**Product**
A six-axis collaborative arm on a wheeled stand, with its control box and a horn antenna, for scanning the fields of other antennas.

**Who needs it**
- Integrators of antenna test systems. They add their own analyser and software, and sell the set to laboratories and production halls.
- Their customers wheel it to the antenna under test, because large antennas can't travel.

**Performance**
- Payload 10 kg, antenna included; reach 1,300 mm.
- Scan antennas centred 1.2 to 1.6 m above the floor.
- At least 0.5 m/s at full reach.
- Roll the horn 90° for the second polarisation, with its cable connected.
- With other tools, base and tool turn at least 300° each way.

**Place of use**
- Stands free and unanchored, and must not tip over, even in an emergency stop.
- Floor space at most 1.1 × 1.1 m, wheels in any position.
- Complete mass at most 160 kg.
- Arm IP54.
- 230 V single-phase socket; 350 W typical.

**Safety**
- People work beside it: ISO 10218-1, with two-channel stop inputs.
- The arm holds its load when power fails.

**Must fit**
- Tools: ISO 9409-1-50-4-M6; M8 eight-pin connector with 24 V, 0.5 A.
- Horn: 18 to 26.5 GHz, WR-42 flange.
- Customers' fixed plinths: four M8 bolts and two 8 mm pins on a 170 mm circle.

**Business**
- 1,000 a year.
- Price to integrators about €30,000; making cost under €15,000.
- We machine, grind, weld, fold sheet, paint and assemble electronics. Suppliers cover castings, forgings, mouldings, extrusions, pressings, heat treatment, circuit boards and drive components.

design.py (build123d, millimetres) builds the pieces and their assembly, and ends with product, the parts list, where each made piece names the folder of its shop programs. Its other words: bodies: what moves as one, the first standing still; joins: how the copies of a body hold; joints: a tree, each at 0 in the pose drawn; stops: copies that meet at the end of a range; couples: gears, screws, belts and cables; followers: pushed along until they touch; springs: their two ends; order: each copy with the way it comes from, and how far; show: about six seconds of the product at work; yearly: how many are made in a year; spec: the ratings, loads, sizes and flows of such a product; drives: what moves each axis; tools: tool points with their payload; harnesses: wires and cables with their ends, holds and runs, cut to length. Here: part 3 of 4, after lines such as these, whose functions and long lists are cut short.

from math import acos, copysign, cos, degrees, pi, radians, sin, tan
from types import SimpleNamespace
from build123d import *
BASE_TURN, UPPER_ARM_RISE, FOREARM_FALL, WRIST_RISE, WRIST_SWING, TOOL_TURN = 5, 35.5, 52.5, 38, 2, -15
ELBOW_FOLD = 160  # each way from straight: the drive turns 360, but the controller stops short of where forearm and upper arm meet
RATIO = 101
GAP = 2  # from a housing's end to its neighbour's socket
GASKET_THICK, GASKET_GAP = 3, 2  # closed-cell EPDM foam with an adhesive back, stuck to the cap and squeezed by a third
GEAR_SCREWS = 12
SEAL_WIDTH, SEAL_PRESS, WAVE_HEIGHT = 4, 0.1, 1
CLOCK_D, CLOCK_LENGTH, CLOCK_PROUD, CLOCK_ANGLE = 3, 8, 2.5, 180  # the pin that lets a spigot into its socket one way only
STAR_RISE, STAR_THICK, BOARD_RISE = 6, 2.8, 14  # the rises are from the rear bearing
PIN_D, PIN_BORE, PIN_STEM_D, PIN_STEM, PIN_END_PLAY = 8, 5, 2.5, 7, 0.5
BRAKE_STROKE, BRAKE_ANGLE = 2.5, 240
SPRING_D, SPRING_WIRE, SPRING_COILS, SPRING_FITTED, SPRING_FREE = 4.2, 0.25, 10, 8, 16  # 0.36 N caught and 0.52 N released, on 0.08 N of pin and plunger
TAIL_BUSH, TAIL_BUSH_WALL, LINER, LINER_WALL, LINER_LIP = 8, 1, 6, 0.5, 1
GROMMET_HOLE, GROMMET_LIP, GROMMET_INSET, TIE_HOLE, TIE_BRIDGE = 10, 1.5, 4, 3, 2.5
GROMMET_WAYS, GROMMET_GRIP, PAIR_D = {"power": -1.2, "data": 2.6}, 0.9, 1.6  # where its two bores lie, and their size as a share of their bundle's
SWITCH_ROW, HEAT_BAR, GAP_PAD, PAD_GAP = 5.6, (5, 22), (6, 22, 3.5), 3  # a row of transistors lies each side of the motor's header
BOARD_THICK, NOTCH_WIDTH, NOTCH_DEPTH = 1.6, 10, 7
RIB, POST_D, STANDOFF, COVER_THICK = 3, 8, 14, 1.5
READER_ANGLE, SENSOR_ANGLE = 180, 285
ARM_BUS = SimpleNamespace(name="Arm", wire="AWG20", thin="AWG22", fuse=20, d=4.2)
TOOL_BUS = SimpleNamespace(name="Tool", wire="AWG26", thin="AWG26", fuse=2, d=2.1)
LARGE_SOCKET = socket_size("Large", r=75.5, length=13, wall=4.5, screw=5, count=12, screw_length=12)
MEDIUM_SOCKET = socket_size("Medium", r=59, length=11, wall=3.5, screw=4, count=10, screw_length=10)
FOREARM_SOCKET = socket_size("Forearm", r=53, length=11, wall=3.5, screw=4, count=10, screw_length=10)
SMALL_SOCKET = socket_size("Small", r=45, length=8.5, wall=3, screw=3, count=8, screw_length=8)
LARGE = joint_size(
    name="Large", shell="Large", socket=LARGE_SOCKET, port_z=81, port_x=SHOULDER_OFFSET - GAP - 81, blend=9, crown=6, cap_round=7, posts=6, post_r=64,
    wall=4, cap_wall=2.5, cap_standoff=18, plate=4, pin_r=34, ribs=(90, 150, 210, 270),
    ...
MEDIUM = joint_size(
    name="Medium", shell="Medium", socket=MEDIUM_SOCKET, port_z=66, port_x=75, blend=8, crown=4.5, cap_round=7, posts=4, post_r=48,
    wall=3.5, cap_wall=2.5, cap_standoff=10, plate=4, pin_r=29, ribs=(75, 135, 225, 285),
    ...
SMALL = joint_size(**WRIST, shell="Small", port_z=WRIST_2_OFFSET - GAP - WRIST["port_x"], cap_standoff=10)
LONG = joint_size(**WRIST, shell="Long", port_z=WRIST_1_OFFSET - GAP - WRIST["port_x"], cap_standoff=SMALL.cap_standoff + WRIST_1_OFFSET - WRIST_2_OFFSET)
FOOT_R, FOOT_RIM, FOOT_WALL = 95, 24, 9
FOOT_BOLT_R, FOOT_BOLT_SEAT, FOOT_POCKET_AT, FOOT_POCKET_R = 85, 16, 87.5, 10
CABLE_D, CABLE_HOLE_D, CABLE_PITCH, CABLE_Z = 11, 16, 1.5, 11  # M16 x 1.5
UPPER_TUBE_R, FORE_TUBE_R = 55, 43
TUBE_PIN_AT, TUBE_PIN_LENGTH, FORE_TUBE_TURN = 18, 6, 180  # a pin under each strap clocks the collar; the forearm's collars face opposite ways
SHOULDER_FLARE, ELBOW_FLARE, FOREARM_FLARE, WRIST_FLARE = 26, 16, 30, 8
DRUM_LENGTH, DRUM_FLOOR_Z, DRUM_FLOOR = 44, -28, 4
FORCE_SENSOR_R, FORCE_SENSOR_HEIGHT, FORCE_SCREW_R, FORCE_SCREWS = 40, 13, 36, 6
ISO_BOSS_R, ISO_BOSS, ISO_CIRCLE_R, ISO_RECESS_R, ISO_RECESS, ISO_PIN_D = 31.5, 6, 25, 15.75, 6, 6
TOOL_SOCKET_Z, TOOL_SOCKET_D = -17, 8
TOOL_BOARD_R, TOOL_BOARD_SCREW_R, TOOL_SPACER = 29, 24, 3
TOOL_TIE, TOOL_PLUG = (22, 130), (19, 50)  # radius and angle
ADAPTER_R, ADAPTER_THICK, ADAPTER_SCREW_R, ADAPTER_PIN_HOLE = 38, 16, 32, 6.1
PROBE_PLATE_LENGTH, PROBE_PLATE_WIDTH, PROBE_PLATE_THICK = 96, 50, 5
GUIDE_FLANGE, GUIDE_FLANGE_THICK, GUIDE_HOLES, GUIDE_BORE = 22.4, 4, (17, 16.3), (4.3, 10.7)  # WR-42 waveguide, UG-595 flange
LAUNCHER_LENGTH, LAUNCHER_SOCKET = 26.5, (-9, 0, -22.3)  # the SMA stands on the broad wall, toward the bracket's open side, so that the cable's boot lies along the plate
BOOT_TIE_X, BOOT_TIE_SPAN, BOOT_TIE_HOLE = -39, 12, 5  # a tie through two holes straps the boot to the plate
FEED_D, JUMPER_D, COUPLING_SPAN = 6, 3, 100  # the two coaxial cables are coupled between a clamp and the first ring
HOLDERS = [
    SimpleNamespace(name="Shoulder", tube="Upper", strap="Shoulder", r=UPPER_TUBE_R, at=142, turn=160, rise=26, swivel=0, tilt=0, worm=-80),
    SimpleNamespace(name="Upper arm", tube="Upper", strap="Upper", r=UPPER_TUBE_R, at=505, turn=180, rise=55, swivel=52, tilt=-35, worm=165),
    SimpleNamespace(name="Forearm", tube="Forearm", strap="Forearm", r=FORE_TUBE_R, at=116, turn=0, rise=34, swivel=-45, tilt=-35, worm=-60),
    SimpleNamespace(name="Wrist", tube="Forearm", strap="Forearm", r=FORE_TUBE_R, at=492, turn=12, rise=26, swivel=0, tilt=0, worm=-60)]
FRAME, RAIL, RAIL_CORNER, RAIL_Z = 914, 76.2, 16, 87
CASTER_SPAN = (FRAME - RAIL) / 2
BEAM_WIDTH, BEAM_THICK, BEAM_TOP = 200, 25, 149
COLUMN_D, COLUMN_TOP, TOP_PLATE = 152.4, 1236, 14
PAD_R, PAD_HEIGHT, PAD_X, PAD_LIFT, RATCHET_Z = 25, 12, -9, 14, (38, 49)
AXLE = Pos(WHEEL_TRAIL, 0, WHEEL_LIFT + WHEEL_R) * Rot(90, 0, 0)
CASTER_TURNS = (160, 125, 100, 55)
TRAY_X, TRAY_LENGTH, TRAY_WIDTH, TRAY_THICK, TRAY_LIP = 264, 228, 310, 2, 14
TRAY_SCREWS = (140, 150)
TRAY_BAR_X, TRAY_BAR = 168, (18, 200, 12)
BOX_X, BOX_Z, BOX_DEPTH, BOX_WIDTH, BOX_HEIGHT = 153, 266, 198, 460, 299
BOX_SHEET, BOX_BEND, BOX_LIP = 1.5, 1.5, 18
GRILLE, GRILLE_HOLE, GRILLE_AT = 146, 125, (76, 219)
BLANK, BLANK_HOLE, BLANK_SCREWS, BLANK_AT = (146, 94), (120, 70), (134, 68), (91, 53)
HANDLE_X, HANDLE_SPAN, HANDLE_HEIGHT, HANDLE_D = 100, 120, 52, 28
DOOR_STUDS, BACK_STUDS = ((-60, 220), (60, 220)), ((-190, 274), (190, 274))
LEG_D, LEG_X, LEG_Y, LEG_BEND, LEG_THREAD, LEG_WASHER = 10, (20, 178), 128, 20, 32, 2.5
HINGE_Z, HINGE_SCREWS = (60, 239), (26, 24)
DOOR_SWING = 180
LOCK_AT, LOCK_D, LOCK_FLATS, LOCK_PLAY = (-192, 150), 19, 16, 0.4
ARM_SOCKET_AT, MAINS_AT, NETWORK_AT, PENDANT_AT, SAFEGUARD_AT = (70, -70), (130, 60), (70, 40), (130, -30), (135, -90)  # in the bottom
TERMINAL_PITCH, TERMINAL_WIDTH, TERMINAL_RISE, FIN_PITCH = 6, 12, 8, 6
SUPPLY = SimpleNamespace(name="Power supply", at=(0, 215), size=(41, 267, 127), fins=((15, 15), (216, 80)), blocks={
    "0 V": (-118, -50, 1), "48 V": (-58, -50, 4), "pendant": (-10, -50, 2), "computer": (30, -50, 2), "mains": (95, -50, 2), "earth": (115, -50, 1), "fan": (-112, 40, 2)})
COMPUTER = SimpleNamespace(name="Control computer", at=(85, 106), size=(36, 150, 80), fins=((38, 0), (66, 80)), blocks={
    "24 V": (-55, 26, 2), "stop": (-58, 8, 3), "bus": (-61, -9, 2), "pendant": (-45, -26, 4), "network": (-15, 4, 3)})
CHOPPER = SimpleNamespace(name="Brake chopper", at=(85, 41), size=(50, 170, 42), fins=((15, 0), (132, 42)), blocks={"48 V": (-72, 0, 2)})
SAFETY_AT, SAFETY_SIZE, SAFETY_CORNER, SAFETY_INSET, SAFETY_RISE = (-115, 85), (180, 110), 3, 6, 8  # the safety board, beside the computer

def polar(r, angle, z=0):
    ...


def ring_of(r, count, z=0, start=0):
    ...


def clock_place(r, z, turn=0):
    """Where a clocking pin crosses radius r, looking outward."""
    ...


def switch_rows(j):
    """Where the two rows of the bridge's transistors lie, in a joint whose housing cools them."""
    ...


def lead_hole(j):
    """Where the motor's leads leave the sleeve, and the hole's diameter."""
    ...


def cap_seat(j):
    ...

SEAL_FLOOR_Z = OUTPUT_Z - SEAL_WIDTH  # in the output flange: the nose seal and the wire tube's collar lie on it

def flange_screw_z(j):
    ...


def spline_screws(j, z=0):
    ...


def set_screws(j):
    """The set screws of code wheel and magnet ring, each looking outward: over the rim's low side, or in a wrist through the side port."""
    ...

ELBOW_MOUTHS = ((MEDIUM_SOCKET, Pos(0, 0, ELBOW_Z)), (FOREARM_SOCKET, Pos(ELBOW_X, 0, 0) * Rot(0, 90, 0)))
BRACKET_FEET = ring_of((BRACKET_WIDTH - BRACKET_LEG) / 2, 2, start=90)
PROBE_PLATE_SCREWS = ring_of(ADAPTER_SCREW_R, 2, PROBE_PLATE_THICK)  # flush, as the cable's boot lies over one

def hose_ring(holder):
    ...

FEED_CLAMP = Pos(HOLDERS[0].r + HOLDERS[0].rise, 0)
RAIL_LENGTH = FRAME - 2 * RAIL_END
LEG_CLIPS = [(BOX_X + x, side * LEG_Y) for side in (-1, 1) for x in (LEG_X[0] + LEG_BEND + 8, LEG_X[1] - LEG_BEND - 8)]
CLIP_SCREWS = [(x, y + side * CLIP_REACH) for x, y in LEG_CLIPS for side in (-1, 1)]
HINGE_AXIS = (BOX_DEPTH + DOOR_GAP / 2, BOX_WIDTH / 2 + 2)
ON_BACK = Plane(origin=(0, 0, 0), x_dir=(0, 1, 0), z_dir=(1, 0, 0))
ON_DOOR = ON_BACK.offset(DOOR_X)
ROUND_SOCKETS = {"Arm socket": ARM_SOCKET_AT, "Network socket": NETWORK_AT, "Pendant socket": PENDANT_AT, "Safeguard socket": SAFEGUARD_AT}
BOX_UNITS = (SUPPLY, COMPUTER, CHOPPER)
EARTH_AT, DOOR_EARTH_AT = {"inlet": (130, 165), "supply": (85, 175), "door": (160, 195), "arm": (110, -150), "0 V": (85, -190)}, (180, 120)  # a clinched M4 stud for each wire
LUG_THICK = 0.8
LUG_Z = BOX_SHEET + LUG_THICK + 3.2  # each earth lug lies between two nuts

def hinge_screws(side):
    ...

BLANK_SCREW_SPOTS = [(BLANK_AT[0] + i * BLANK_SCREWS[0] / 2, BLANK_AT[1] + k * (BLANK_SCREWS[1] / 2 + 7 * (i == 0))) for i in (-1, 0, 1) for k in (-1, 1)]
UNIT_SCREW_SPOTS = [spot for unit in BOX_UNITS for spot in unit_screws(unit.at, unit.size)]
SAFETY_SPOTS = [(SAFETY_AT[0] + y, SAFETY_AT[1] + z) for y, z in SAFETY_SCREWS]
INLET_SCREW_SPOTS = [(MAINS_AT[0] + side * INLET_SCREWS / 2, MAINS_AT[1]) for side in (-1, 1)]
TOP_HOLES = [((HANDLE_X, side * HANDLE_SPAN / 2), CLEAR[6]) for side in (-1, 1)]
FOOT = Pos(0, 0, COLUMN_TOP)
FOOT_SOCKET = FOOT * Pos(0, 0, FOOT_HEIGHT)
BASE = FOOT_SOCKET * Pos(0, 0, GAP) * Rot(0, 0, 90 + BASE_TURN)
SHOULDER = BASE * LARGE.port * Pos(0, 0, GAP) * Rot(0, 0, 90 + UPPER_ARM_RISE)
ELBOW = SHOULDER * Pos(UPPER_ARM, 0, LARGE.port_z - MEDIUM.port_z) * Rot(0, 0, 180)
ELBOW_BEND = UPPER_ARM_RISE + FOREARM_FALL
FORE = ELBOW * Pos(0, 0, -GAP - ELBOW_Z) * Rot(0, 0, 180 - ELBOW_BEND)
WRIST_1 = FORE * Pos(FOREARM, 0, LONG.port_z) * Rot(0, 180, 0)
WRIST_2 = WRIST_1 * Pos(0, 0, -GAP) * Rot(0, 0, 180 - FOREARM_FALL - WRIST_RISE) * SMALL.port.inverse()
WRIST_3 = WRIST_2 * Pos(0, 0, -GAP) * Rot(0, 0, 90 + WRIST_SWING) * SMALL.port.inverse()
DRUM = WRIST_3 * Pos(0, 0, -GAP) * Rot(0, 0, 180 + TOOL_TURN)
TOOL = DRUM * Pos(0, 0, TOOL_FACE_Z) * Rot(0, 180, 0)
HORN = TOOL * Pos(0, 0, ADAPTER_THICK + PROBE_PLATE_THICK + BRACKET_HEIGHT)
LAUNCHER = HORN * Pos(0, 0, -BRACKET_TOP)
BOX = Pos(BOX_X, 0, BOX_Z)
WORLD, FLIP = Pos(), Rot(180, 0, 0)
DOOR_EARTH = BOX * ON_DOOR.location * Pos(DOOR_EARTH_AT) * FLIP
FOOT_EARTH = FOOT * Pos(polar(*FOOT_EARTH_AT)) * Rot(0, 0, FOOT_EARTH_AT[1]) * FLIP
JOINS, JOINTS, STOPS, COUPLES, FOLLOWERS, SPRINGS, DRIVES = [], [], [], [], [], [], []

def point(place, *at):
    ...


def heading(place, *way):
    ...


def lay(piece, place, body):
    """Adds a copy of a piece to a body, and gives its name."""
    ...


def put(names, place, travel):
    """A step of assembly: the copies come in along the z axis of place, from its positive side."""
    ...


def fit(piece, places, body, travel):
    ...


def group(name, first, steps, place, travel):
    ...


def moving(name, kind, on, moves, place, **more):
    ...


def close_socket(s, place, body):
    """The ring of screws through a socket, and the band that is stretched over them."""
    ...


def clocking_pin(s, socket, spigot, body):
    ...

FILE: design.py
def joint_unit(axis, j, place, socket, case, output, carried, zero, rated, peak, speed, turn=360, bus=None):
    """One joint: the housing belongs to the body case, the flange to output. carried: the housing is the side that moves."""
    name, s, rotor, below, depth = j.name, j.socket, f"{axis} rotor", place * FLIP, j.tube_top + 25
    flange_place, pin = socket * Pos(0, 0, GAP), place * Rot(0, 0, BRAKE_ANGLE) * Pos(j.pin_r, 0)
    bus = bus or j.buses["tube"]

    def at(z):
        return place * Pos(0, 0, z)

    def on_posts(z):
        return [place * Pos(polar(j.post_r, angle, z)) for angle in j.post_angles]

    def bearing(z):
        return [lay(f"{name} bearing inner ring", at(z), rotor), lay(f"{name} bearing outer ring", at(z), case)]

    # motor and gear, from the output end
    housing, stator = lay(f"{j.shell} housing", place, case), lay(f"{name} stator", at(j.stack_z), case)
    shaft, magnets = lay(f"{name} rotor shaft", place, rotor), lay(f"{name} magnet rotor", at(j.stack_z), rotor)
    front, rear = bearing(j.front_z), bearing(j.rear_z)
    plate, seal = lay(f"{name} bearing plate", place, case), lay(f"{name} shaft seal", at(j.gear_z + 1 + SEAL_WIDTH) * FLIP, case)
    wave = lay(f"{name} wave spring", at(j.front_z - WAVE_HEIGHT), case)
    cam, spline = lay(f"{name} wave generator", place, rotor), lay(f"{name} circular spline", flange_place, output)
    flange, tube = lay(f"{name} output flange", flange_place, output), lay(f"{name} wire tube", flange_place, output)
    nose_seal = lay(f"{name} nose seal", at(SEAL_FLOOR_Z), output)
    bush, liner = lay(f"Tail bush {2 * j.tube_r}", at(j.shaft_top - TAIL_BUSH), rotor), lay(f"Tube liner {2 * j.tube_r}", at(j.flange_z), output)
    steps = [
        put(stator, below, depth),
        *group(rotor, shaft, [put(bush, place, 20), put(magnets, place, depth), put(front, below, depth), put(rear, place, depth)], below, depth),
        *group(f"{axis} bearing plate", plate, [put(seal, place, 25), put(wave, place, 25)], below, depth),
        put([lay(f"{name} flexspline", place, case), spline, cam], below, 60),
        fit(f"Cap screw M{j.screw}x{j.gear_screw_length}", [place * spot * FLIP for spot in ring_of(j.gear_circle_r, GEAR_SCREWS, j.ring_z, j.gear_angle)], case, 60),
        *group(f"{axis} output", flange, [put(tube, place, 20), put(nose_seal, place, depth), put(liner, below, 15)], below, depth),
        fit(f"Cap screw M{j.screw}x{j.spline_screw_length}", [flange_place * spot * FLIP for spot in spline_screws(j, flange_screw_z(j))], output, 30),
        put(lay(f"{name} slide ring", socket, output), below, 20), clocking_pin(s, socket, flange, output)]
    JOINS.extend([[stator, housing, "glue"], [magnets, shaft, "glue"], [front[0], shaft, "press"], [rear[0], shaft, "press"], [rear[1], housing, "glue"],
                  [seal, plate, "press"], [nose_seal, flange, "press"], [cam, shaft, "press"], [tube, flange, "press"], [bush, shaft, "press"], [liner, tube, "glue"]])

    # brake, board and encoders, from the cap's end
    catch, core, clutch = f"{axis} catch", f"{axis} plunger", f"{axis} clutch"
    spring, catch_pin = lay("Catch spring", pin * Pos(0, 0, j.guide_floor), case), lay(f"{j.pin} catch pin", pin * Pos(0, 0, j.guide_floor + PIN_END_PLAY), catch)
    disc_spring, star = lay(f"{name} disc spring", at(j.clutch_z), rotor), lay(f"{name} brake star", at(j.star_z), clutch)
    lined = []
    for side, plate_z, lining_z, toward in zip(("lower", "upper"), j.pressure_z, j.lining_z, (place, below)):
        pressure, lining = lay(f"{name} pressure plate", at(plate_z) * Rot(0, 0, j.set_angle), rotor), lay(f"{name} friction ring", at(lining_z), rotor)
        lined.append(group(f"{axis} {side} clutch plate", pressure, [put(lining, toward, 10)], place, 60))
        JOINS.append([lining, pressure, "glue"])
    circlip = lay(f"Circlip {2 * j.star_seat_r:g}", at(j.groove_z), rotor)
    pads = [lay("Gap pad", at(j.board_z - PAD_GAP / 2) * row, case) for row in switch_rows(j)]
    board = lay(f"{name} drive board", at(j.board_z), case)
    solenoid, plunger = lay("Brake solenoid", pin * Pos(0, 0, j.board_top), case), lay("Brake plunger", pin * Pos(0, 0, j.board_top), core)
    reader = lay("Optical reader", place * Rot(0, 0, READER_ANGLE) * Pos(j.encoder_r, 0, j.board_top), case)
    sensor = lay("Magnetic reader", place * Rot(0, 0, SENSOR_ANGLE) * Pos(j.encoder_r, 0, j.board_top), case)
    disc, ring = lay(f"{name} encoder disc", place, rotor), lay(f"{name} magnet ring", place, output)
    disc_screw, ring_screw = (fit("Set screw M2x3", [place * spot], body, j.port_x) for spot, body in zip(set_screws(j), (rotor, output)))
    tube_hold, port_hold = at(j.cover_z) * Rot(0, 0, j.data["tube"][1] - 90), at(j.board_z) * Pos(j.board_r - GROMMET_INSET, 0)
    cover, grommet = lay(f"{name} cover plate", at(j.cover_z), case), lay(f"{bus.name} bus grommet", tube_hold, case)
    port_grommet = lay(f"{j.buses['port'].name} bus grommet", port_hold, case)
    steps += [
        *[put(copy, place, 60) for copy in (spring, catch_pin, disc_spring)], *lined[0], put(star, place, 60), *lined[1],
        *[put(copy, place, 60) for copy in (circlip, *pads)],
        *group(f"{axis} board", board, [put([solenoid, plunger], place, 20), put([reader, sensor], place, 20)], place, 60),
        put(disc, place, 50), disc_screw, put(ring, place, 50), ring_screw, put(port_grommet, place * j.port, 40),
        fit(f"Standoff M3x{STANDOFF}", on_posts(j.board_top), case, 50),
        put(cover, place, 50), put(grommet, place, 50),
        fit(f"Standoff M3x{j.cap_standoff}", on_posts(j.cover_z + COVER_THICK), case, 50)]
    JOINS.extend([[circlip, shaft, "snap"], *[[pad, housing, "glue"] for pad in pads],
                  *[[part, board, "solder"] for part in (solenoid, reader, sensor)]])

    gasket = lay(f"{name} gasket", place * cap_seat(j).offset(-GASKET_THICK).location, case)
    cap = lay(f"{name} cap", at(j.port_z - (SMALL if j is LONG else j).port_z), case)
    JOINS.append([gasket, cap, "glue"])  # on the bench: a nest holds the gasket, adhesive up, and centres the cap on it
    closing = [*group(f"{axis} cap", cap, [put(gasket, below, 10)], place, 70), fit("Sealing washer M3", on_posts(j.boss_z + j.cap_wall), case, 20),
               fit("Button screw M3x8", on_posts(j.boss_z + j.cap_wall + 0.5), case, 20)]

    moving(axis, "hinge", *((output, case) if carried else (case, output)), place, range=[zero - turn, zero + turn])
    moving(rotor, "hinge", case, rotor, at(j.front_z))
    moving(clutch, "hinge", rotor, clutch, at(j.star_z + STAR_THICK / 2), holds_by=[lining, star])  # the disc spring squeezes the star between the two rings
    # the coil's pull holds the plunger in; without current the catch spring lifts pin and plunger
    moving(f"{axis} brake", "slide", case, core, pin * Pos(0, 0, j.board_top), range=[0, BRAKE_STROKE], holds_by=[solenoid, plunger])
    moving(catch, "slide", case, catch, pin * Pos(0, 0, j.guide_z), range=[0, BRAKE_STROKE])
    STOPS.extend({"joint": f"{axis} brake", "at": end, "between": [plunger, solenoid]} for end in (0, BRAKE_STROKE))
    FOLLOWERS.append({"joint": catch, "between": [catch_pin, plunger], "toward": 1})
    SPRINGS.append({"copy": spring, "from": [case, point(pin, 0, 0, j.guide_floor)], "to": [catch, point(pin, 0, 0, j.guide_floor + SPRING_FITTED)]})
    COUPLES.append({"follows": rotor, "drive": axis, "ratio": -RATIO if carried else RATIO, "between": [cam, spline], "unit": True})
    DRIVES.append({"joint": axis, "by": [stator, magnets], "rated": rated, "peak": peak, "speed": speed, "brake": True})
    return SimpleNamespace(**locals())


def carried_joint(unit):
    """A joint whose flange goes into a socket that is already there."""
    return [*group(unit.axis, unit.housing, unit.steps, unit.place, 40), *close_socket(unit.s, unit.socket, unit.output)]


def ported_joint(unit):
    """A joint whose side port goes over a spigot that is already there."""
    port = unit.place * unit.j.port
    return [*group(unit.axis, unit.housing, unit.steps, port * FLIP, 40), *close_socket(unit.s, port, unit.case)]


def arm_tube(name, body, r, *ends):
    """A tube with its two collars bonded and pinned in. Each end: the collar, its socket's size and place, and its flare."""
    _, _, start, flare = ends[0]
    tube, steps = lay(name, start * Pos(0, 0, flare), body), []
    for piece, s, socket, flare in ends:
        collar = lay(piece, socket, body)
        pin = fit(f"Dowel {CLOCK_D}x{TUBE_PIN_LENGTH}", [socket * clock_place(r - 0.1 - TUBE_PIN_LENGTH, flare + TUBE_PIN_AT)], body, 30)
        steps += [put(collar, socket * FLIP, 40), pin, clocking_pin(s, socket, collar, body)]
        JOINS.extend([[collar, tube, "glue"], [*pin["put"], collar, "press"]])
    return group(name, tube, steps, start, 30)


def stand_steps():
    rail_z = RAIL_Z + RAIL / 2
    beam, column, top = lay("Beam", Pos(0, 0, BEAM_TOP), "stand"), lay("Column", Pos(0, 0, BEAM_TOP), "stand"), lay("Top plate", FOOT, "stand")
    steps = [{"put": [beam]}, put(column, WORLD, 20), put(top, WORLD, 20)]
    JOINS.extend([[column, beam, "weld"], [top, column, "weld"]])  # MIG throughout
    for side in (-1, 1):
        rail = lay("Rail", Pos(side * CASTER_SPAN, 0, rail_z), "stand")
        steps.append(put(rail, Rot(0, 90 * side, 0), 20))
        JOINS.append([rail, beam, "weld"])
        for end in (-1, 1):
            steps.append(fit("Rail end", [Pos(side * CASTER_SPAN, end * RAIL_LENGTH / 2, rail_z) * Rot(-90 * end, 0, 0)], "stand", 20))
            steps.append(fit("Rail sleeve", [Pos(side * CASTER_SPAN, end * CASTER_SPAN, RAIL_Z)], "stand", RAIL + 10))
            JOINS.extend([*step["put"], rail, "weld"] for step in steps[-2:])
    corners = [Pos(x * CASTER_SPAN, y * CASTER_SPAN) for y in (-1, 1) for x in (-1, 1)]
    for k, (corner, turn) in enumerate(zip(corners, CASTER_TURNS), 1):
        place, swivel, wheel, pad = corner * Rot(0, 0, turn), f"caster {k} swivel", f"caster {k} wheel", f"caster {k} pad"
        axle, spindle = place * AXLE, place * Pos(PAD_X, 0)
        parts = [lay("Caster stem", corner, "stand"), lay("Caster frame", place, swivel), lay("Caster ratchet", spindle, swivel),
                 lay("Caster pad", spindle, pad), lay("Caster wheel", axle, wheel)]
        moving(swivel, "hinge", "stand", swivel, place * Pos(0, 0, RAIL_Z - 12))
        moving(wheel, "hinge", swivel, wheel, axle)
        moving(pad, "slide", swivel, pad, spindle, range=[0, PAD_LIFT], holds_by=parts[2:4])  # the ratchet screws the pad down on a self-locking thread
        STOPS.extend([{"joint": pad, "at": 0, "between": [parts[3], parts[2]]}, {"joint": pad, "at": PAD_LIFT, "between": [parts[3], parts[1]]}])
        steps.append(put(parts, FLIP, 110))
    tray = Pos(TRAY_X, 0, BEAM_TOP)
    steps += [fit("Washer M12", [corner * Pos(0, 0, RAIL_Z + RAIL) for corner in corners], "stand", 20),
              fit("Dome nut M12", [corner * Pos(0, 0, RAIL_Z + RAIL + 2.5) for corner in corners], "stand", 20),
              *group("tray", lay("Tray", tray, "stand"), [fit("Tray bar", [Pos(TRAY_BAR_X, 0, BEAM_TOP + TRAY_THICK)], "stand", 20)], WORLD, 30),
              fit("Button screw M6x12", [tray * spot * Pos(0, 0, TRAY_THICK) for spot in GridLocations(*TRAY_SCREWS, 2, 2)], "stand", 20),
              fit("Dowel 8x20", [FOOT * spot for spot in ring_of(FOOT_BOLT_R, 2, -12)], "stand", 20)]
    JOINS.extend([dowel, top, "press"] for dowel in steps[-1]["put"])
    JOINS.append(["Tray bar-1", "Tray-1", "weld"])
    return steps


def foot_steps(unit):
    """Foot and base joint are joined and cabled on the bench, through the foot's open underside, and then bolted to the column."""
    steps = [fit("Cable bush", [FOOT * Pos(0, -FOOT_R, CABLE_Z) * Rot(90, 0, 0)], "stand", 30), *carried_joint(unit),
             fit("Earth lock washer", [FOOT_EARTH], "stand", 20), fit("Earth screw", [FOOT_EARTH * Pos(0, 0, 2 * LUG_THICK)], "stand", 25)]
    bolts = [{"put": [lay("Cap screw M8x30", FOOT * spot * Pos(0, 0, FOOT_BOLT_SEAT), "stand")], "path": [[0, 0, 40], heading(spot, 100, 0, 0)]}
             for spot in PolarLocations(FOOT_BOLT_R, 4, 45)]
    return [*group("foot", lay("Foot", FOOT, "stand"), steps, WORLD, 20), *bolts]

def box_steps():
    back, door_face = BOX * ON_BACK.location, BOX * ON_DOOR.location
    near, far = BOX * Pos(0, -BOX_WIDTH / 2) * Rot(90, 0, 0), BOX * Pos(0, BOX_WIDTH / 2) * Rot(90, 0, 0)
    outward = Rot(0, 180, 0)
    earth_stack = (("Earth lock washer", BOX_SHEET), ("Earth nut", BOX_SHEET + LUG_THICK), ("Earth nut", LUG_Z + LUG_THICK))
    shell, door, steps = lay("Box shell", BOX, "stand"), lay("Door", BOX, "door"), []

    def fixed(piece, places, travel=20):
        steps.append(fit(piece, places, "stand", travel))

    def inside(piece, places, *over_lip):
        """Comes in through the open front, and then onto its place."""
        steps.append({"put": [lay(piece, place, "stand") for place in places], "path": [heading(places[0], 0, 0, 35), *over_lip, [BOX_DEPTH + 20, 0, 0]]})

    def clinched(piece, places, sheet):
        step = fit(piece, places, "door" if sheet == door else "stand", 15)
        JOINS.extend([copy, sheet, "press"] for copy in step["put"])
        return step

    def on_hinge(side, depth):
        return [far * Pos(x, z, depth) for x, z in hinge_screws(side)]

    steps += [clinched("Clinch standoff M3x8", [back * Pos(*at, SAFETY_RISE) * FLIP for at in SAFETY_SPOTS], shell),
              clinched("Earth stud", [BOX * Pos(at) for at in EARTH_AT.values()], shell),
              clinched("Clinch nut M3", [BOX * Pos(*at, BOX_SHEET) for at in INLET_SCREW_SPOTS], shell),
              put(lay("Near side panel", BOX, "stand"), near, 30),
              *group("far side", lay("Far side panel", BOX, "stand"), [clinched("Clinch nut M3", on_hinge(-1, BOX_SHEET), "Far side panel-1")], far * outward, 30)]
    JOINS.extend([f"{side} side panel-1", shell, "weld"] for side in ("Near", "Far"))  # TIG, ground flush
    for side in (-1, 1):
        feet = [BOX * Pos(x, side * LEG_Y) for x in LEG_X]
        nuts = [lay("Nut M10", foot * Pos(0, 0, -LEG_WASHER) * FLIP, "stand") for foot in feet]
        washers = fit("Leg washer", [foot * Pos(0, 0, -LEG_WASHER) for foot in feet], "stand", 30)
        steps += group(f"box leg {side + 2}", lay("Box leg", BOX * Pos(0, side * LEG_Y), "stand"), [put(nuts, WORLD, 35), washers], FLIP, 20)
        inside("Leg washer", [foot * Pos(0, 0, BOX_SHEET) for foot in feet])
        inside("Nut M10", [foot * Pos(0, 0, BOX_SHEET + LEG_WASHER) for foot in feet])
    inside("Blanking plate", [near * Pos(0, 2 * BLANK_AT[1], -BOX_SHEET) * FLIP], [0, 0, BOX_LIP])
    fixed("Button screw M4x8", [near * Pos(spot) for spot in BLANK_SCREW_SPOTS])
    inside("Nut M4", [near * Pos(*spot, -2 * BOX_SHEET) * FLIP for spot in BLANK_SCREW_SPOTS], [0, 0, BOX_LIP])
    fixed("Handle", [BOX * Pos(HANDLE_X, 0, BOX_HEIGHT)])
    inside("Button screw M6x12", [BOX * Pos(*at, BOX_HEIGHT - BOX_SHEET) * FLIP for at, _ in TOP_HOLES])
    fixed("Hanging stud", [back * Pos(at) * FLIP for at in BACK_STUDS])
    fixed("Nut M5", [back * Pos(*at, BOX_SHEET) for at in BACK_STUDS], BOX_DEPTH)
    fixed("Filter fan", [near * Pos(GRILLE_AT)], 50)
    fixed("Outlet filter", [far * Pos(GRILLE_AT) * outward])
    fixed("Safety board", [back * Pos(*SAFETY_AT, SAFETY_RISE)], BOX_DEPTH)
    fixed("Button screw M3x8", [back * Pos(*at, SAFETY_RISE + BOARD_THICK) for at in SAFETY_SPOTS], BOX_DEPTH)
    for unit in BOX_UNITS:
        fixed(unit.name, [back * Pos(*unit.at, BOX_SHEET)], BOX_DEPTH)
    fixed("Button screw M4x8", [back * Pos(at) * FLIP for at in UNIT_SCREW_SPOTS])
    for piece, z in earth_stack:
        inside(piece, [BOX * Pos(*at, z) for at in EARTH_AT.values()])
    for piece, at in (*ROUND_SOCKETS.items(), ("Mains inlet", MAINS_AT)):
        fixed(piece, [BOX * Pos(at) * FLIP], 30)
    fixed("Button screw M3x8", [BOX * Pos(*at, -3) * FLIP for at in INLET_SCREW_SPOTS])
    inside("Lock nut M20", [BOX * Pos(*at, BOX_SHEET) for at in ROUND_SOCKETS.values()])
    fixed("Bridging plug", [BOX * Pos(*SAFEGUARD_AT, -14) * FLIP])

    lock = door_face * Pos(LOCK_AT)
    door_steps = [clinched("Clinch nut M3", on_hinge(1, BOX_SHEET), door), clinched("Earth stud", [DOOR_EARTH], door),
                  *[fit(piece, [DOOR_EARTH * Pos(0, 0, z)], "door", 20) for piece, z in earth_stack],
                  put(lay("Door seal", BOX, "door"), door_face * FLIP, 30),
                  fit("Hanging stud", [door_face * Pos(at) for at in DOOR_STUDS], "door", 20),
                  fit("Nut M5", [door_face * Pos(*at, -BOX_SHEET) * FLIP for at in DOOR_STUDS], "door", 20),
                  put([lay("Lock body", lock, "door"), lay("Lock cam", lock, "lock")], lock * FLIP, 20),
                  fit("Lock bezel", [lock], "door", 10)]
    closing = [{"group": "door", "steps": [{"put": [door]}, *door_steps]}, {"put": ["@door"], "path": [[0, 12, 0], [40, 0, 0]]}]  # hung with its lock shut
    for z in HINGE_Z:
        knuckle = BOX * Pos(*HINGE_AXIS, z)
        closing.append(put([lay("Hinge box leaf", knuckle, "stand"), lay("Hinge door leaf", knuckle, "door")], far * outward, 10))
    closing += [fit("Countersunk screw M3x6", [spot * outward for spot in on_hinge(side, -1.9)], body, 10) for side, body in ((-1, "stand"), (1, "door"))]
    JOINS.extend([["Filter fan-1", "Near side panel-1", "snap"], ["Outlet filter-1", "Far side panel-1", "snap"], ["Door seal-1", door, "glue"]])
    moving("door", "hinge", "stand", "door", BOX * Pos(*HINGE_AXIS, HINGE_Z[0]), range=[0, DOOR_SWING], after={"lock": 90})
    moving("lock", "hinge", "door", "lock", lock, holds_by=["Lock body-1", "Lock cam-1"])  # its quarter-turn stops are inside the lock

    tray_top = BEAM_TOP + TRAY_THICK
    return [*group("control box", shell, steps, WORLD, 50), fit("Leg clip", [Pos(*at, tray_top) for at in LEG_CLIPS], "stand", 20),
            fit("Button screw M4x8", [Pos(*at, BEAM_TOP) * FLIP for at in CLIP_SCREWS], "stand", 20),
            fit("Nut M4", [Pos(*at, tray_top + 1) for at in CLIP_SCREWS], "stand", 20), *closing]


TOOL_BOARD = DRUM * Pos(0, 0, DRUM_FLOOR_Z + TOOL_SPACER)


def tool_flange_steps():
    body, floor = "tool flange", DRUM * Pos(0, 0, DRUM_FLOOR_Z)
    board_screws = ring_of(TOOL_BOARD_SCREW_R, 2, start=90)
    steps = [put(lay("Force sensor", floor * Pos(0, 0, -DRUM_FLOOR), body), TOOL, 30),
             fit("Cap screw M4x10", [floor * spot for spot in ring_of(FORCE_SCREW_R, FORCE_SCREWS, start=30)], body, 45),
             fit("Tool face", [TOOL], body, 20),
             fit("Countersunk screw M3x8", [TOOL * spot for spot in ring_of(FORCE_SCREW_R, FORCE_SCREWS, -ISO_BOSS)], body, 20),
             fit("Tool socket", [DRUM * Pos(SMALL.r, 0, TOOL_SOCKET_Z) * Rot(0, 90, 0)], body, 15),
             fit("Board spacer", [floor * spot for spot in board_screws], body, 35),
             fit("Tool board", [TOOL_BOARD], body, 35),
             fit("Button screw M3x8", [TOOL_BOARD * spot * Pos(0, 0, BOARD_THICK) for spot in board_screws], body, 35)]
    return [*group(body, lay("Tool drum", DRUM, body), steps, TOOL, 30), *close_socket(SMALL_SOCKET, DRUM, body)]


def antenna_steps():
    body, plate = "tool flange", TOOL * Pos(0, 0, ADAPTER_THICK)
    steps = [put(lay("Launcher", LAUNCHER, body), HORN * FLIP, 40), fit("Horn", [HORN], body, 20),
             fit("Cap screw M3x14", [LAUNCHER * spot * Pos(0, 0, -GUIDE_FLANGE_THICK) * FLIP for spot in GridLocations(*GUIDE_HOLES, 2, 2)], body, 45),
             put(lay("Probe plate", plate, body), plate * FLIP, 20),
             fit("Countersunk screw M4x12", [plate * foot * FLIP for foot in BRACKET_FEET], body, 20)]
    JOINS.append(["Dowel 6x16-1", "Tool face-1", "press"])
    return [fit("Dowel 6x16", [TOOL * Pos(0, ISO_CIRCLE_R, -8)], body, 20), fit("Tool adapter", [TOOL], body, 20),
            fit("Cap screw M6x16", [TOOL * spot for spot in ring_of(ISO_CIRCLE_R, 4, ADAPTER_THICK / 2, 45)], body, 30),
            *group("antenna", lay("Probe bracket", plate * Pos(0, 0, PROBE_PLATE_THICK), body), steps, TOOL, 20),
            fit("Countersunk screw M5x12", [plate * spot for spot in PROBE_PLATE_SCREWS], body, 20)]


def holder_place(holder):
    """x points from the tube's axis to the hose, and z along the tube toward the tool."""
    link = SHOULDER * Pos(0, 0, LARGE.port_z) if holder.tube == "Upper" else FORE
    return link * Pos(holder.at, 0) * Rot(0, 90, 0) * Rot(0, 0, holder.turn)


def holder_steps():
    steps = []
    for holder in HOLDERS:
        place, body = holder_place(holder), "upper arm" if holder.tube == "Upper" else "forearm"
        strap = lay(f"{holder.strap} strap", place, body)
        JOINS.append([strap, f"{holder.tube} tube-1", "clamp"])
        steps += [put(lay(f"{holder.name} hose holder", place, body), place * Rot(0, 90, 0), 20), {"put": [strap], "in_place": "threaded"}]
    return steps


# Each brake slips about a quarter above its joint's peak torque, the shoulder's at 410 Nm. With 10 kg held upright, 1.42 m over the floor at the shoulder,
# that tips the free-standing frame with 770 Nm against the 570 Nm of its weight, for as long as the brake slips. So on this frame the safety board
# holds the shoulder to 30 degrees/s, and base and elbow to 60: a brake then slips for 45 ms, and two pads rise less than 2 mm. Full speed is for a fixed base.
UNITS = base, shoulder, elbow, wrist_1, wrist_2, wrist_3 = [
    joint_unit("base", LARGE, BASE, FOOT_SOCKET, "shoulder link", "stand", True, -BASE_TURN, 280, 330, 120),
    joint_unit("shoulder", LARGE, SHOULDER, BASE * LARGE.port, "upper arm", "shoulder link", True, -UPPER_ARM_RISE, 280, 330, 120),
    joint_unit("elbow", MEDIUM, ELBOW, FORE * ELBOW_MOUTHS[0][1], "upper arm", "forearm", False, ELBOW_BEND, 140, 150, 180, ELBOW_FOLD),
    joint_unit("wrist 1", LONG, WRIST_1, WRIST_2 * SMALL.port, "forearm", "wrist 1 link", False, 0, 50, 56, 180),
    joint_unit("wrist 2", SMALL, WRIST_2, WRIST_3 * SMALL.port, "wrist 1 link", "wrist 2 link", False, 0, 50, 56, 180),
    joint_unit("wrist 3", SMALL, WRIST_3, DRUM, "wrist 2 link", "tool flange", False, 0, 50, 56, 180, bus=TOOL_BUS)]

ORDER = [
    *stand_steps(), *foot_steps(base), *carried_joint(shoulder),
    *arm_tube("Upper tube", "upper arm", UPPER_TUBE_R, ("Shoulder collar", LARGE_SOCKET, SHOULDER * LARGE.port, SHOULDER_FLARE),
              ("Elbow collar", MEDIUM_SOCKET, ELBOW * MEDIUM.port, ELBOW_FLARE)),
    *close_socket(LARGE_SOCKET, SHOULDER * LARGE.port, "upper arm"), *ported_joint(elbow),
    put(lay("Forearm elbow", FORE, "forearm"), elbow.below, 30), *close_socket(MEDIUM_SOCKET, elbow.socket, "forearm"),
    *arm_tube("Forearm tube", "forearm", FORE_TUBE_R, ("Forearm collar", FOREARM_SOCKET, FORE * ELBOW_MOUTHS[1][1], FOREARM_FLARE),
              ("Wrist collar", SMALL_SOCKET, WRIST_1 * LONG.port, WRIST_FLARE)),
    *close_socket(FOREARM_SOCKET, FORE * ELBOW_MOUTHS[1][1], "forearm"),
    *ported_joint(wrist_1), *ported_joint(wrist_2), *ported_joint(wrist_3), *tool_flange_steps(),
    *[step for unit in UNITS for step in unit.closing], *box_steps(), *antenna_steps(), *holder_steps()]


# ================================================================ wiring
# 230 V    mains inlet with switch and 10 A fuse -> power supply
# Earth    inlet, supply, door, arm socket and 0 V each have a wire and stud of their own; the robot cable takes earth on to a screw in the foot,
#          whose bolts bond the stand; its screen is clamped in the plug's shell
# 48 V     power supply, 32 A peak -> safety board's 20 A blade fuse and two banks of transistors in series -> arm socket -> robot cable -> the bridges of each drive board in turn,
#          on three wires and three contacts a pole: fine-stranded PTFE wire, AWG20 (8.8 A each) to the elbow, and behind a 15 A blade fuse there AWG22 (6.6 A each)
#          at rated torque and full speed a large joint draws 16.3 A, the elbow 13.2 A and a wrist 4.6 A, for the few seconds that a move lasts
#          the brake chopper, behind both banks, burns what the motors feed back: 1.7 kW if all six brake at peak torque
# RUN      48 V on a wire of its own, 0.7 A: safety board's 2 A fuse and two transistors in series -> each drive board in turn -> tool board. The motors can't feed it
# Brakes   each solenoid hangs on RUN behind two switches, one for each of the board's processors: 0.5 A for 50 ms, one joint after another, then chopped to 0.1 A.
#          The motor first turns the star off the pin
# 24 V     power supply, 3 A -> computer, fan and pendant
# 24 V     made from 48 V on the safety board, 0.6 A -> test pulses of the stop circuits, and the user's four inputs and four outputs; 3.3 V from it for both processors
# 12 V     made from RUN on each drive board -> gate drivers; 3.3 V from it for both processors and the encoder readers
# 24 V     made from RUN on the tool board, 0.6 A -> tool connector; 3.3 V from it for the force sensor
# Motors   three half bridges on the joint's own board, J3, with two pins and two wires a phase: 15.6, 11.7 and 4.2 A at rated torque,
#          18.4, 12.6 and 4.7 A at peak. Solenoid and both readers are soldered to that board.
# Data     RS-485 from the computer past the safety board to every board, ended on the tool board. It is a screened pair in the robot cable,
#          and in the arm a twisted pair with plugs of its own, J4 and J5; to the tool it is twisted with the two supply wires as a star quad
# Limits   on each drive board the controller reports angle, speed and current from the motor's encoder, and a second processor, with its own transceiver,
#          from the output's. Each processor of the safety board compares the two, and opens its own switches if they differ, fall silent or pass a limit of position, speed or force
# Stop     the teach pendant's button, or an outside one on the safeguard socket, opens both channels of the safety board, which tells the computer at once
#          (STOPPING) to ramp the arm down and ease each brake star onto its pin. 0.8 s later, whatever the computer does, it opens 48 V and RUN: the bridges lose their gate drive and the brakes
#          catch, even while a motor feeds back. A scanner or gate switch on the safeguard socket does the same. The computer trips it by dropping either
FUSED, POLE = "FUSED", 3
BUS_NETS, DATA_NETS, DATA_WIRE = ["+48V"] * POLE + ["GND"] * POLE + ["RUN"], ["BUS_A", "BUS_B"], "AWG26"
TOOL_BUS_NETS = ["RUN", "GND", *DATA_NETS]
BUS_COLOURS = {"+48V": "red", "GND": "black", "RUN": "orange", "BUS_A": "white", "BUS_B": "grey"}
ARM_DATA_PIN, ARM_EARTH_PIN = len(BUS_NETS) + 1, 12  # on the arm socket and the robot cable's plug
STOP_NETS, PENDANT_DATA_NETS = ["STOP_11", "STOP_12", "STOP_21", "STOP_22", "RESET_1", "RESET_2"], ["TX_P", "TX_N", "RX_P", "RX_N"]
SAFEGUARD_NETS = [f"{circuit}_{contact}" for circuit in ("OUTSIDE_STOP", "GUARD") for contact in (11, 12, 21, 22)]
SUPPLY_NETS, COMPUTER_NETS = ["+48V_IN"] * 2 + ["GND"] * 2, ["STOPPING", "PERMIT_1", "PERMIT_2"]
MOTOR_NETS, PHASE_COLOURS = list("UUVVWW"), {"U": "blue", "V": "green", "W": "yellow"}
LEAD_COLOURS = ["white", "brown", "green", "yellow", "grey", "pink", "blue", "red"]
LOOP_RISE = 26  # of the wires over a drive board
LOOPS = {"power": {"Large": (66, 56), "Medium": (44, 48), "Small": (41, 46)},  # free lengths from the tube's and the port's plug to their grommets
         "data": {"Large": (64, 30), "Medium": (58, 28), "Small": (49, 28)}}
COIL_RADII, COIL_PITCH = (110, 105, 100, 95), 13


def end(on, by, place, at, out=(0, 0, 1), row=(1, 0, 0), **more):
    return {"on": on, "by": by, "at": point(place, *at), "out": heading(place, *out), "row": heading(place, *row), **more}


def plug(board, ref, **more):
    return {"board": board, "ref": ref, **more}


def leaves(at, out):
    """The end of a cable that goes on outside the product."""
    return {"by": "open", "at": at, "out": out}


def way(unit, *spots):
    return [point(unit.place, polar(*spot)) for spot in spots]


def grommet_hold(grommet, place, y, later):
    return {"by": grommet, "at": point(place, 0, y, COVER_THICK / 2), "along": heading(place), **later}


def tube_side(unit, lane, **later):
    """From J1 or J4 over the cover plate to the grommet, and down the wire tube. The housing goes on after threading."""
    j, y = unit.j, GROMMET_WAYS[lane] * (unit.bus is not TOOL_BUS)
    (r, angle), ref, rise = (j.plugs["tube"], "J1", LOOP_RISE) if lane == "power" else (j.data["tube"], "J4", LOOP_RISE - 2)
    return SimpleNamespace(plug=plug(unit.board, ref, fitted_in_place=True, **later), loop=[LOOPS[lane][j.name][0], *way(unit, (r / 2, angle, j.board_top + rise))],
                           hold=grommet_hold(unit.grommet, unit.tube_hold, y, later),
                           onward=[point(unit.tube_hold, 0, y + aside, z - j.cover_z) for aside, z in ((0, j.shaft_top), (copysign(1, y), j.gear_z), (0, j.flange_z))])


def port_side(unit, lane, **later):
    """From J2 or J5 down to the grommet in the board's edge, which lies in the side port."""
    j = unit.j
    (r, angle), ref, rise = (j.plugs["port"], "J2", LOOP_RISE - 2) if lane == "power" else (j.data["port"], "J5", LOOP_RISE / 2)
    crest = (r + j.board_r - GROMMET_INSET) / 2, angle / 2, j.board_top + rise
    return SimpleNamespace(plug=plug(unit.board, ref, **later), loop=[LOOPS[lane][j.name][1], *way(unit, crest)], onward=[],
                           hold=grommet_hold(unit.port_grommet, unit.port_hold, GROMMET_WAYS[lane], later))


def tool_side():
    """From J1 round the board's screw to a tie on the board."""
    r, angle = TOOL_TIE
    level = BOARD_THICK + TOOL_BUS.d / 2 + 0.2
    return SimpleNamespace(plug=plug("Tool board-1", "J1"), loop=[62, point(TOOL_BOARD, polar(TOOL_BOARD_R + 6, 90, level + 2))], onward=[],
                           hold={"tie": "Tool board-1", "at": point(TOOL_BOARD, polar(r, angle, level)), "along": heading(TOOL_BOARD, polar(1, angle))})


def bus_cores(kind, lane):
    """Net, size and amps of the supply's wires or the data pair, pin by pin."""
    if lane == "data":
        return [(net, DATA_WIRE, 0.1) for net in DATA_NETS]
    return [(net, kind.thin, 0.7) if net == "RUN" else (net, kind.wire, round(0.8 * kind.fuse / POLE, 1)) for net in BUS_NETS]


def flex(net, size):
    return f"{size} PTFE flex {BUS_COLOURS[net]}"


def bus(name, kind, first, side, second, lengths, points, plus="+48V", **cover):
    """Supply and data pair from one board to the next. Each is held near both plugs, and the length between the holds takes the joint's twist.
    On the bench the supply is fitted to the first joint and the pair to the second; their other ends go on once the two are joined."""
    harnesses, joined = [], {"after": "@" + (first if second is base else second).axis}
    for lane, length, spots in zip(GROMMET_WAYS, lengths, points):
        if lane == "power":
            title, bench, a, b = f"{name} bus", first.grommet, side(first, lane), port_side(second, lane, **joined)
        else:
            title, bench, a, b = f"{name} data", second.port_grommet, side(first, lane, **joined), port_side(second, lane)
        twisted = {"cover": "twisted"} if lane == "data" else {}
        harnesses.append({
            "name": title, "after": bench, "ends": {"a": a.plug, "b": b.plug}, "holds": {"ha": a.hold, "hb": b.hold},
            "runs": [{"via": ["a", *a.loop, "ha"], **twisted}, {"via": ["ha", length, *a.onward, *spots, "hb"], **cover, **twisted}, {"via": ["b", *b.loop, "hb"], **twisted}],
            "wires": [[plus if net == "+48V" else net, f"a.{pin}", f"b.{pin}", flex(net, size), amps] for pin, (net, size, amps) in enumerate(bus_cores(kind, lane), 1)]})
    return harnesses


def tool_bus():
    """A star quad: the data wires lie opposite each other, and so do the supply's."""
    (power, data), tool = (tube_side(wrist_3, lane, after="@tool flange") for lane in GROMMET_WAYS), tool_side()
    sources = [f"data.{DATA_NETS.index(net) + 1}" if net in DATA_NETS else f"power.{BUS_NETS.index(net) + 1}" for net in TOOL_BUS_NETS]
    runs = [["power", *power.loop, "ha"], ["data", *data.loop, "ha"], ["ha", 138, *power.onward, "hb"], ["tool", *tool.loop, "hb"]]
    return {"name": "Tool bus", "after": "Tool board-1", "ends": {"power": power.plug | {"keyed": "label"}, "data": data.plug, "tool": tool.plug}, "holds": {"ha": power.hold, "hb": tool.hold},
            "runs": [{"via": run, "cover": "twisted"} for run in runs],
            "wires": [[net, source, f"tool.{pin}", flex(net, TOOL_BUS.wire), 0.1 if net in DATA_NETS else 0.7] for pin, (net, source) in enumerate(zip(TOOL_BUS_NETS, sources), 1)]}


def motor_leads(unit, length):
    j, (r, angle) = unit.j, unit.j.plugs["motor"]
    points = way(unit, (j.board_r - 5, j.lead_angle, j.star_z - 3), (j.board_r - 3, j.lead_angle, j.board_z), ((r + j.board_r - 3) / 2, (angle + j.lead_angle) / 2, j.board_top + LOOP_RISE))
    root = unit.place * Pos(lead_hole(j)[0]) * Pos(0, 0, j.rear_z - 1)
    pins = {str(pin): point(root * spot) for pin, spot in enumerate(ring_of(lead_hole(j)[1] / 4 - 0.2, len(MOTOR_NETS)), 1)}
    return {"name": f"{unit.axis} motor".capitalize(), "after": unit.cover,
            "ends": {"motor": end(unit.stator, "lead", root, (0, 0, 0), polar(0.3, j.lead_angle, 1), pins=pins), "board": plug(unit.board, "J3", fitted_in_place=True)},
            "runs": [["motor", length, *points, "board"]],
            "wires": [[net, f"motor.{pin}", f"board.{pin}", f"{j.motor_wire} silicone {PHASE_COLOURS[net]}", j.motor_amps / 2] for pin, net in enumerate(MOTOR_NETS, 1)]}


def robot_cable():
    """Its spare length is coiled round the column's foot."""
    behind = (COLUMN_D + CABLE_D) / 2 + 0.3
    levels = [BEAM_TOP + COIL_PITCH * (k + 0.5) for k in range(len(COIL_RADII) + 1)]
    holds = {f"t{k}": {"by": "tape", "on": "Column-1", "at": [0, behind, z], "along": [1, 0, 0], "after": "@foot"} for k, z in enumerate(levels)}
    holds |= {"up": {"by": "tape", "on": "Column-1", "at": point(WORLD, polar(behind, -40, 330)), "along": heading(Rot(0, 0, -40) * Rot(14, 0, 0)), "after": "@foot"},
              "bush": {"by": "Cable bush-1", "at": point(FOOT, 0, 8 - FOOT_R, CABLE_Z), "along": [0, 1, 0]}}
    run = ["box", 540, [100, -100, 170], [0, -118, 157], [-105, -30, 156], "t0"]
    for k, r in enumerate(COIL_RADII, 1):
        run += [round(2 * pi * r), *(point(Pos(0, behind - r), polar(r, angle, levels[k])) for angle in range(30, -211, -60)), f"t{k}"]
    run += [250, point(WORLD, polar(behind + 3, 10, 235)), "up", 980, [8, -95, 930], [0, -145, 1170], "bush"]
    power, data = (tube_side(base, lane) for lane in GROMMET_WAYS)
    leads = [(net, f"{lane}.{pin}", size, amps) for lane in GROMMET_WAYS for pin, (net, size, amps) in enumerate(bus_cores(ARM_BUS, lane), 1)]
    cores = [[net, str(pin), str(pin), BUS_COLOURS[net] + " 0.34 mm2" * (size != ARM_BUS.wire) + " twisted pair" * (net in DATA_NETS), amps]
             for pin, (net, _, size, amps) in enumerate(leads, 1)]
    return {"name": "Robot cable", "after": "Earth screw-1",
            "ends": {"box": end("Arm socket-1", "M23 12", BOX, (*ARM_SOCKET_AT, -14), (0, 0, -1), (0, 1, 0), exit=[-1, 0, 0], after="@control box", amps=8, keyed="coding N"),
                     "foot": {"by": "strip", "at": point(FOOT, 0, -60, CABLE_Z), "along": [0, 1, 0]}, "power": power.plug, "data": data.plug,
                     "earth": end("Earth screw-1", "ring M4", FOOT_EARTH, (0, 0, LUG_THICK), (-1, 0, 0), (0, 0, 1))},
            "holds": holds | {"grommet": power.hold, "pair grommet": data.hold},
            "runs": [run, ["bush", 27, "foot"], ["foot", 285, *power.onward[::-1], "grommet"], ["power", *power.loop, "grommet"],
                     {"via": ["foot", 285, *data.onward[::-1], "pair grommet"], "cover": "twisted"}, {"via": ["data", *data.loop, "pair grommet"], "cover": "twisted"},
                     ["foot", 60, point(FOOT, 12, -40, CABLE_Z), "earth"]],
            "cables": [{"kind": "10x0.85 screened hybrid robot cable, cores 8 and 9 a twisted pair in a screen of its own, black", "d": CABLE_D, "from": "box", "to": "foot",
                        "cores": [*cores, ["PE", str(ARM_EARTH_PIN), "10", "green-yellow 1.5 mm2"]]}],
            "wires": [*[[net, f"foot.{pin}", to, flex(net, size), amps] for pin, (net, to, size, amps) in enumerate(leads, 1)],
                      ["PE", "foot.10", "earth.1", "1.5 mm2 flex green-yellow"]]}


def tool_leads(name, first, ref, nets, length):
    return {"name": name, "after": "Tool board-1", "ends": {"unit": first, "board": plug("Tool board-1", ref, fitted_in_place=True)}, "runs": [["unit", length, "board"]],
            "wires": [[net, f"unit.{pin}", f"board.{pin}", f"AWG28 {colour}", 0.6 if net in ("+24V", "GND") else 0.1] for pin, (net, colour) in enumerate(zip(nets, LEAD_COLOURS), 1)]}


def terminals(unit, name, by="ferrule"):
    """A terminal block on the front of a unit in the control box."""
    y, z, _ = unit.blocks[name]
    return end(f"{unit.name}-1", by, BOX * Pos(BOX_SHEET, *unit.at), (unit.size[0], y, z), (1, 0, 0), (0, 1, 0), pitch=TERMINAL_PITCH)


def header(ref):
    return plug("Safety board-1", ref)


BOX_WIRED = f"Lock nut M20-{len(ROUND_SOCKETS)}"
SOCKET_CUPS = [*ring_of(6.5, 9, 10), *ring_of(2.4, 3, 10)]  # the solder cups behind an M23 socket, from pin 1 onward


def box_link(name, first, second, length, wires):
    return {"name": name, "after": BOX_WIRED, "ends": {"a": first, "b": second}, "runs": [{"via": ["a", length, "b"], "cover": "twisted"}],
            "wires": [[net, f"a.{pin}", f"b.{pin}", *kind] for pin, (net, *kind) in enumerate(wires, 1)]}


def socket_loom(socket, **branches):
    """All wires of one socket, which part above it. Each branch: its far end, its length, its first pin on the socket, and its wires."""
    place = BOX * Pos(ROUND_SOCKETS[socket])
    wires = [[net, f"socket.{first + k}", f"{name}.{k + 1}", *kind] for name, (_, _, first, cores) in branches.items() for k, (net, *kind) in enumerate(cores)]
    cups = {str(pin): point(place * cup) for pin, cup in enumerate(SOCKET_CUPS, 1) if any(wire[1] == f"socket.{pin}" for wire in wires)}
    return {"name": f"{socket} loom", "after": BOX_WIRED, "wires": wires, "holds": {"fork": {"at": point(place, 0, 0, 30), "along": [0, 0, 1]}},
            "ends": {"socket": end(f"{socket}-1", "solder", place, (0, 0, 10), pins=cups), **{name: branch[0] for name, branch in branches.items()}},
            "runs": [["socket", 18, "fork"], *[{"via": ["fork", length, name], **({"cover": "twisted"} if len(cores) > 1 else {})} for name, (_, length, _, cores) in branches.items()]]}


def box_wiring():
    """Inside the control box."""
    arm, data = ([(net, flex(net, size), amps) for net, size, amps in bus_cores(ARM_BUS, lane)] for lane in GROMMET_WAYS)
    control = [("+24V", "0.5 mm2 red", 1), ("GND", "0.5 mm2 black", 1)]
    ethernet = [(net, f"AWG26 {colour}", 0.1) for net, colour in zip(PENDANT_DATA_NETS, LEAD_COLOURS)]

    def power(nets, amps):
        return [(net, "2.5 mm2 flex " + ("black" if net == "GND" else "red"), amps) for net in nets]

    def safety(nets):
        return [(net, "AWG22 yellow", 0.1) for net in nets]

    def lug(name, out):
        return end(f"Earth stud-{list(EARTH_AT).index(name) + 1}", "ring M4", BOX, (*EARTH_AT[name], LUG_Z), out, (0, 0, 1))

    def earth(name, first, second, length, spot, after=BOX_WIRED):
        return {"name": name, "after": after, "ends": {"a": first, "b": second}, "runs": [["a", length, point(BOX, spot), "b"]],
                "wires": [["PE", "a.1", "b.1", "1.5 mm2 flex green-yellow"]]}

    def inlet(aside):
        return end("Mains inlet-1", "spade 4.8", BOX, (MAINS_AT[0], MAINS_AT[1] + aside, 22), pitch=14)

    return [
        {"name": "Mains", "after": BOX_WIRED, "ends": {"inlet": inlet(0), "supply": terminals(SUPPLY, "mains")},
         "runs": [{"via": ["inlet", 190, point(BOX, 115, 80, 130), "supply"], "cover": "sleeve"}],
         "wires": [[net, f"inlet.{pin}", f"supply.{pin}", f"1.5 mm2 {colour}", 8] for pin, (net, colour) in enumerate((("L", "brown"), ("N", "blue")), 1)]},
        earth("Inlet earth", lug("inlet", (0, -1, 0)), inlet(16), 140, (130, 105, 62)),
        earth("Supply earth", lug("supply", (0, -1, 0)), terminals(SUPPLY, "earth"), 215, (90, 125, 85)),
        earth("Door earth", lug("door", (-1, 0, 0)), end(f"Earth stud-{len(EARTH_AT) + 1}", "ring M4", DOOR_EARTH, (0, 0, LUG_Z), (0, 1, 0), (0, 0, 1)), 230, (150, 170, 75), "@door"),
        earth("0 V bond", lug("0 V", (0, 1, 0)), terminals(SUPPLY, "0 V"), 222, (90, -150, 100)),
        box_link("48 V to the safety board", terminals(SUPPLY, "48 V"), header("J1"), 75, power(SUPPLY_NETS, 0.4 * ARM_BUS.fuse)),
        box_link("48 V to the chopper", header("J3"), terminals(CHOPPER, "48 V"), 100, power(("+48V", "GND"), 0.8 * ARM_BUS.fuse)),
        box_link("24 V to the computer", terminals(SUPPLY, "computer"), terminals(COMPUTER, "24 V"), 54, control),
        box_link("24 V to the fan", terminals(SUPPLY, "fan"), end("Filter fan-1", "lead", BOX, (GRILLE_AT[0] + 52, 39 - BOX_WIDTH / 2, GRILLE_AT[1] + 52), (0, 1, 0)), 132, control),
        box_link("Arm data", terminals(COMPUTER, "bus"), header("J4"), 175, data),
        box_link("Stop signals", header("J6"), terminals(COMPUTER, "stop"), 155, safety(COMPUTER_NETS)),
        socket_loom("Arm socket", power=(header("J2"), 55, 1, arm), data=(header("J5"), 75, ARM_DATA_PIN, data),
                    earth=(lug("arm", (0, 1, 0)), 95, ARM_EARTH_PIN, [("PE", "1.5 mm2 flex green-yellow")])),
        socket_loom("Pendant socket", stop=(header("J7"), 170, 1, safety(STOP_NETS)),
                    supply=(terminals(SUPPLY, "pendant"), 180, len(STOP_NETS) + 1, control),
                    data=(terminals(COMPUTER, "pendant"), 138, len(STOP_NETS) + len(control) + 1, ethernet)),
        socket_loom("Safeguard socket", guard=(header("J8"), 155, 1, safety(SAFEGUARD_NETS))),
        {"name": "Patch lead", "after": BOX_WIRED,
         "ends": {"a": terminals(COMPUTER, "network", "RJ45"), "b": end("Network socket-1", "RJ45", BOX, (*NETWORK_AT, 10))},
         "runs": [["a", 120, point(BOX, 95, 55, 85), "b"]], "cables": [{"kind": "Cat6 grey", "d": 4, "from": "a", "to": "b"}]}]


def cord(name, first, length, points, last, **cable):
    return {"name": name, "ends": {"box": first, "away": last}, "runs": [["box", length, *points, "away"]], "cables": [{**cable, "from": "box", "to": "away"}]}


def along_tube(first, second, lead):
    """The hose's length and course between two holders: it lies straight, and bends round a corner that is lead from each ring."""
    a, b = (holder_place(holder) * hose_ring(holder) for holder in (first, second))
    spots = [place.position for place in (a, a * Pos(0, 0, lead), b * Pos(0, 0, -lead), b)]
    bends = []
    for before, corner, after in (spots[:3], spots[1:]):
        start, stop = (corner + (spot - corner).normalized() * (lead - 5) for spot in (before, after))
        bends.append(TangentArc(start, stop, tangent=corner - start))
    course = Wire([Line(a.position, bends[0] @ 0), bends[0], Line(bends[0] @ 1, bends[1] @ 0), bends[1], Line(bends[1] @ 1, b.position)])
    return [round(course.length), *(point(WORLD, course @ (k / 16)) for k in range(1, 16))]


def coupling(side, mate):
    """One half of the SMA pair that joins the two coaxial cables."""
    clamp = holder_place(HOLDERS[0]) * FEED_CLAMP
    return {"by": "SMA", "at": point(clamp, 0, 0, COUPLING_SPAN / 2), "out": heading(clamp, 0, 0, side), "mates": mate, "body": "upper arm"}

def antenna_feed():
    """Low-loss cable from under the box, up behind the shoulder to its clamp on the upper arm. It hangs loose, outside the arm's sweep."""
    clamp = holder_place(HOLDERS[0]) * FEED_CLAMP
    spare = [[235, 25, 155], [290, 10, 155], [345, -42, 155], [290, -96, 155], [200, -106, 155]]  # lies on the tray, for the turns of base and shoulder
    rising = [[120, -135, 160], [25, -165, 167], [-62, -110, 194], [-125, 0, 260], [-135, 120, 330], [-130, 260, 420], [-120, 370, 570], [-100, 430, 800],
              [-40, 430, 1150], [10, 370, 1350], [5, 300, 1450], [-50, 255, 1490]]
    return {"name": "Antenna feed", "holds": {"clamp": {"by": "Shoulder hose holder-1", "at": point(clamp), "along": heading(clamp)}},
            "ends": {"analyser": leaves([215, 80, 156], [0, -1, 0]), "jumper": coupling(-1, "Antenna jumper.feed")},
            "runs": [["analyser", 2380, *spare, *rising, "clamp", 35, "jumper"]],
            "cables": [{"kind": "coax, torsion-rated robot cable", "d": FEED_D, "from": "analyser", "to": "jumper"}]}


def antenna_jumper():
    """Thin, supple cable through the hose to the horn. Its loop at the wrist, in a braid, is long enough to be wound round the wrist by whole turns;
    as that wears it quickly, a scan keeps to a quarter turn."""
    rings = {holder.name: holder_place(holder) * hose_ring(holder) for holder in HOLDERS}
    holds = {f"h{k}": {"by": f"{name} hose holder-1", "at": point(ring), "along": heading(ring)} for k, (name, ring) in enumerate(rings.items(), 1)}
    holds["boot"] = {"tie": "Probe plate-1", "at": point(LAUNCHER, BOOT_TIE_X, 0, LAUNCHER_SOCKET[2]), "along": heading(LAUNCHER, 1, 0, 0)}  # takes pull and twist off the SMA
    elbow_loop = [point(FORE, at) for at in ((-77, -57, 215), (-113, -89, 170), (-98, -142, 100), (-52, -166, 30), (2, -156, -50), (32, -108, -110), (58, -45, -120))]
    wrist_loop = [[-824, -125, 1370], [-853, -175, 1376], [-901, -200, 1409], [-997, -140, 1457], [-1099, 0, 1509], [-1189, 130, 1527], [-1231, 215, 1501], [-1196, 215, 1431], [-1142, 155, 1350],
                  point(LAUNCHER, BOOT_TIE_X - 30, 0, LAUNCHER_SOCKET[2])]
    hose = {"cover": "conduit 25"}
    return {"name": "Antenna jumper", "holds": holds,
            "ends": {"feed": coupling(1, "Antenna feed.jumper"), "horn": end("Launcher-1", "SMA", LAUNCHER, LAUNCHER_SOCKET, (-1, 0, 0), (0, 1, 0))},
            "runs": [["feed", 35, "h1"], {"via": ["h1", *along_tube(*HOLDERS[:2], 62), "h2"], "dressed": True, **hose},
                     {"via": ["h2", 610, *elbow_loop, "h3"], **hose}, {"via": ["h3", *along_tube(*HOLDERS[2:], 45), "h4"], "dressed": True, **hose},
                     {"via": ["h4", 1000, *wrist_loop, "boot"], "cover": "braid"}, {"via": ["boot", 16, "horn"], "cover": "yellow shrink"}],
            "cables": [{"kind": "coax, torsion-rated robot cable", "d": JUMPER_D, "from": "feed", "to": "horn"}]}
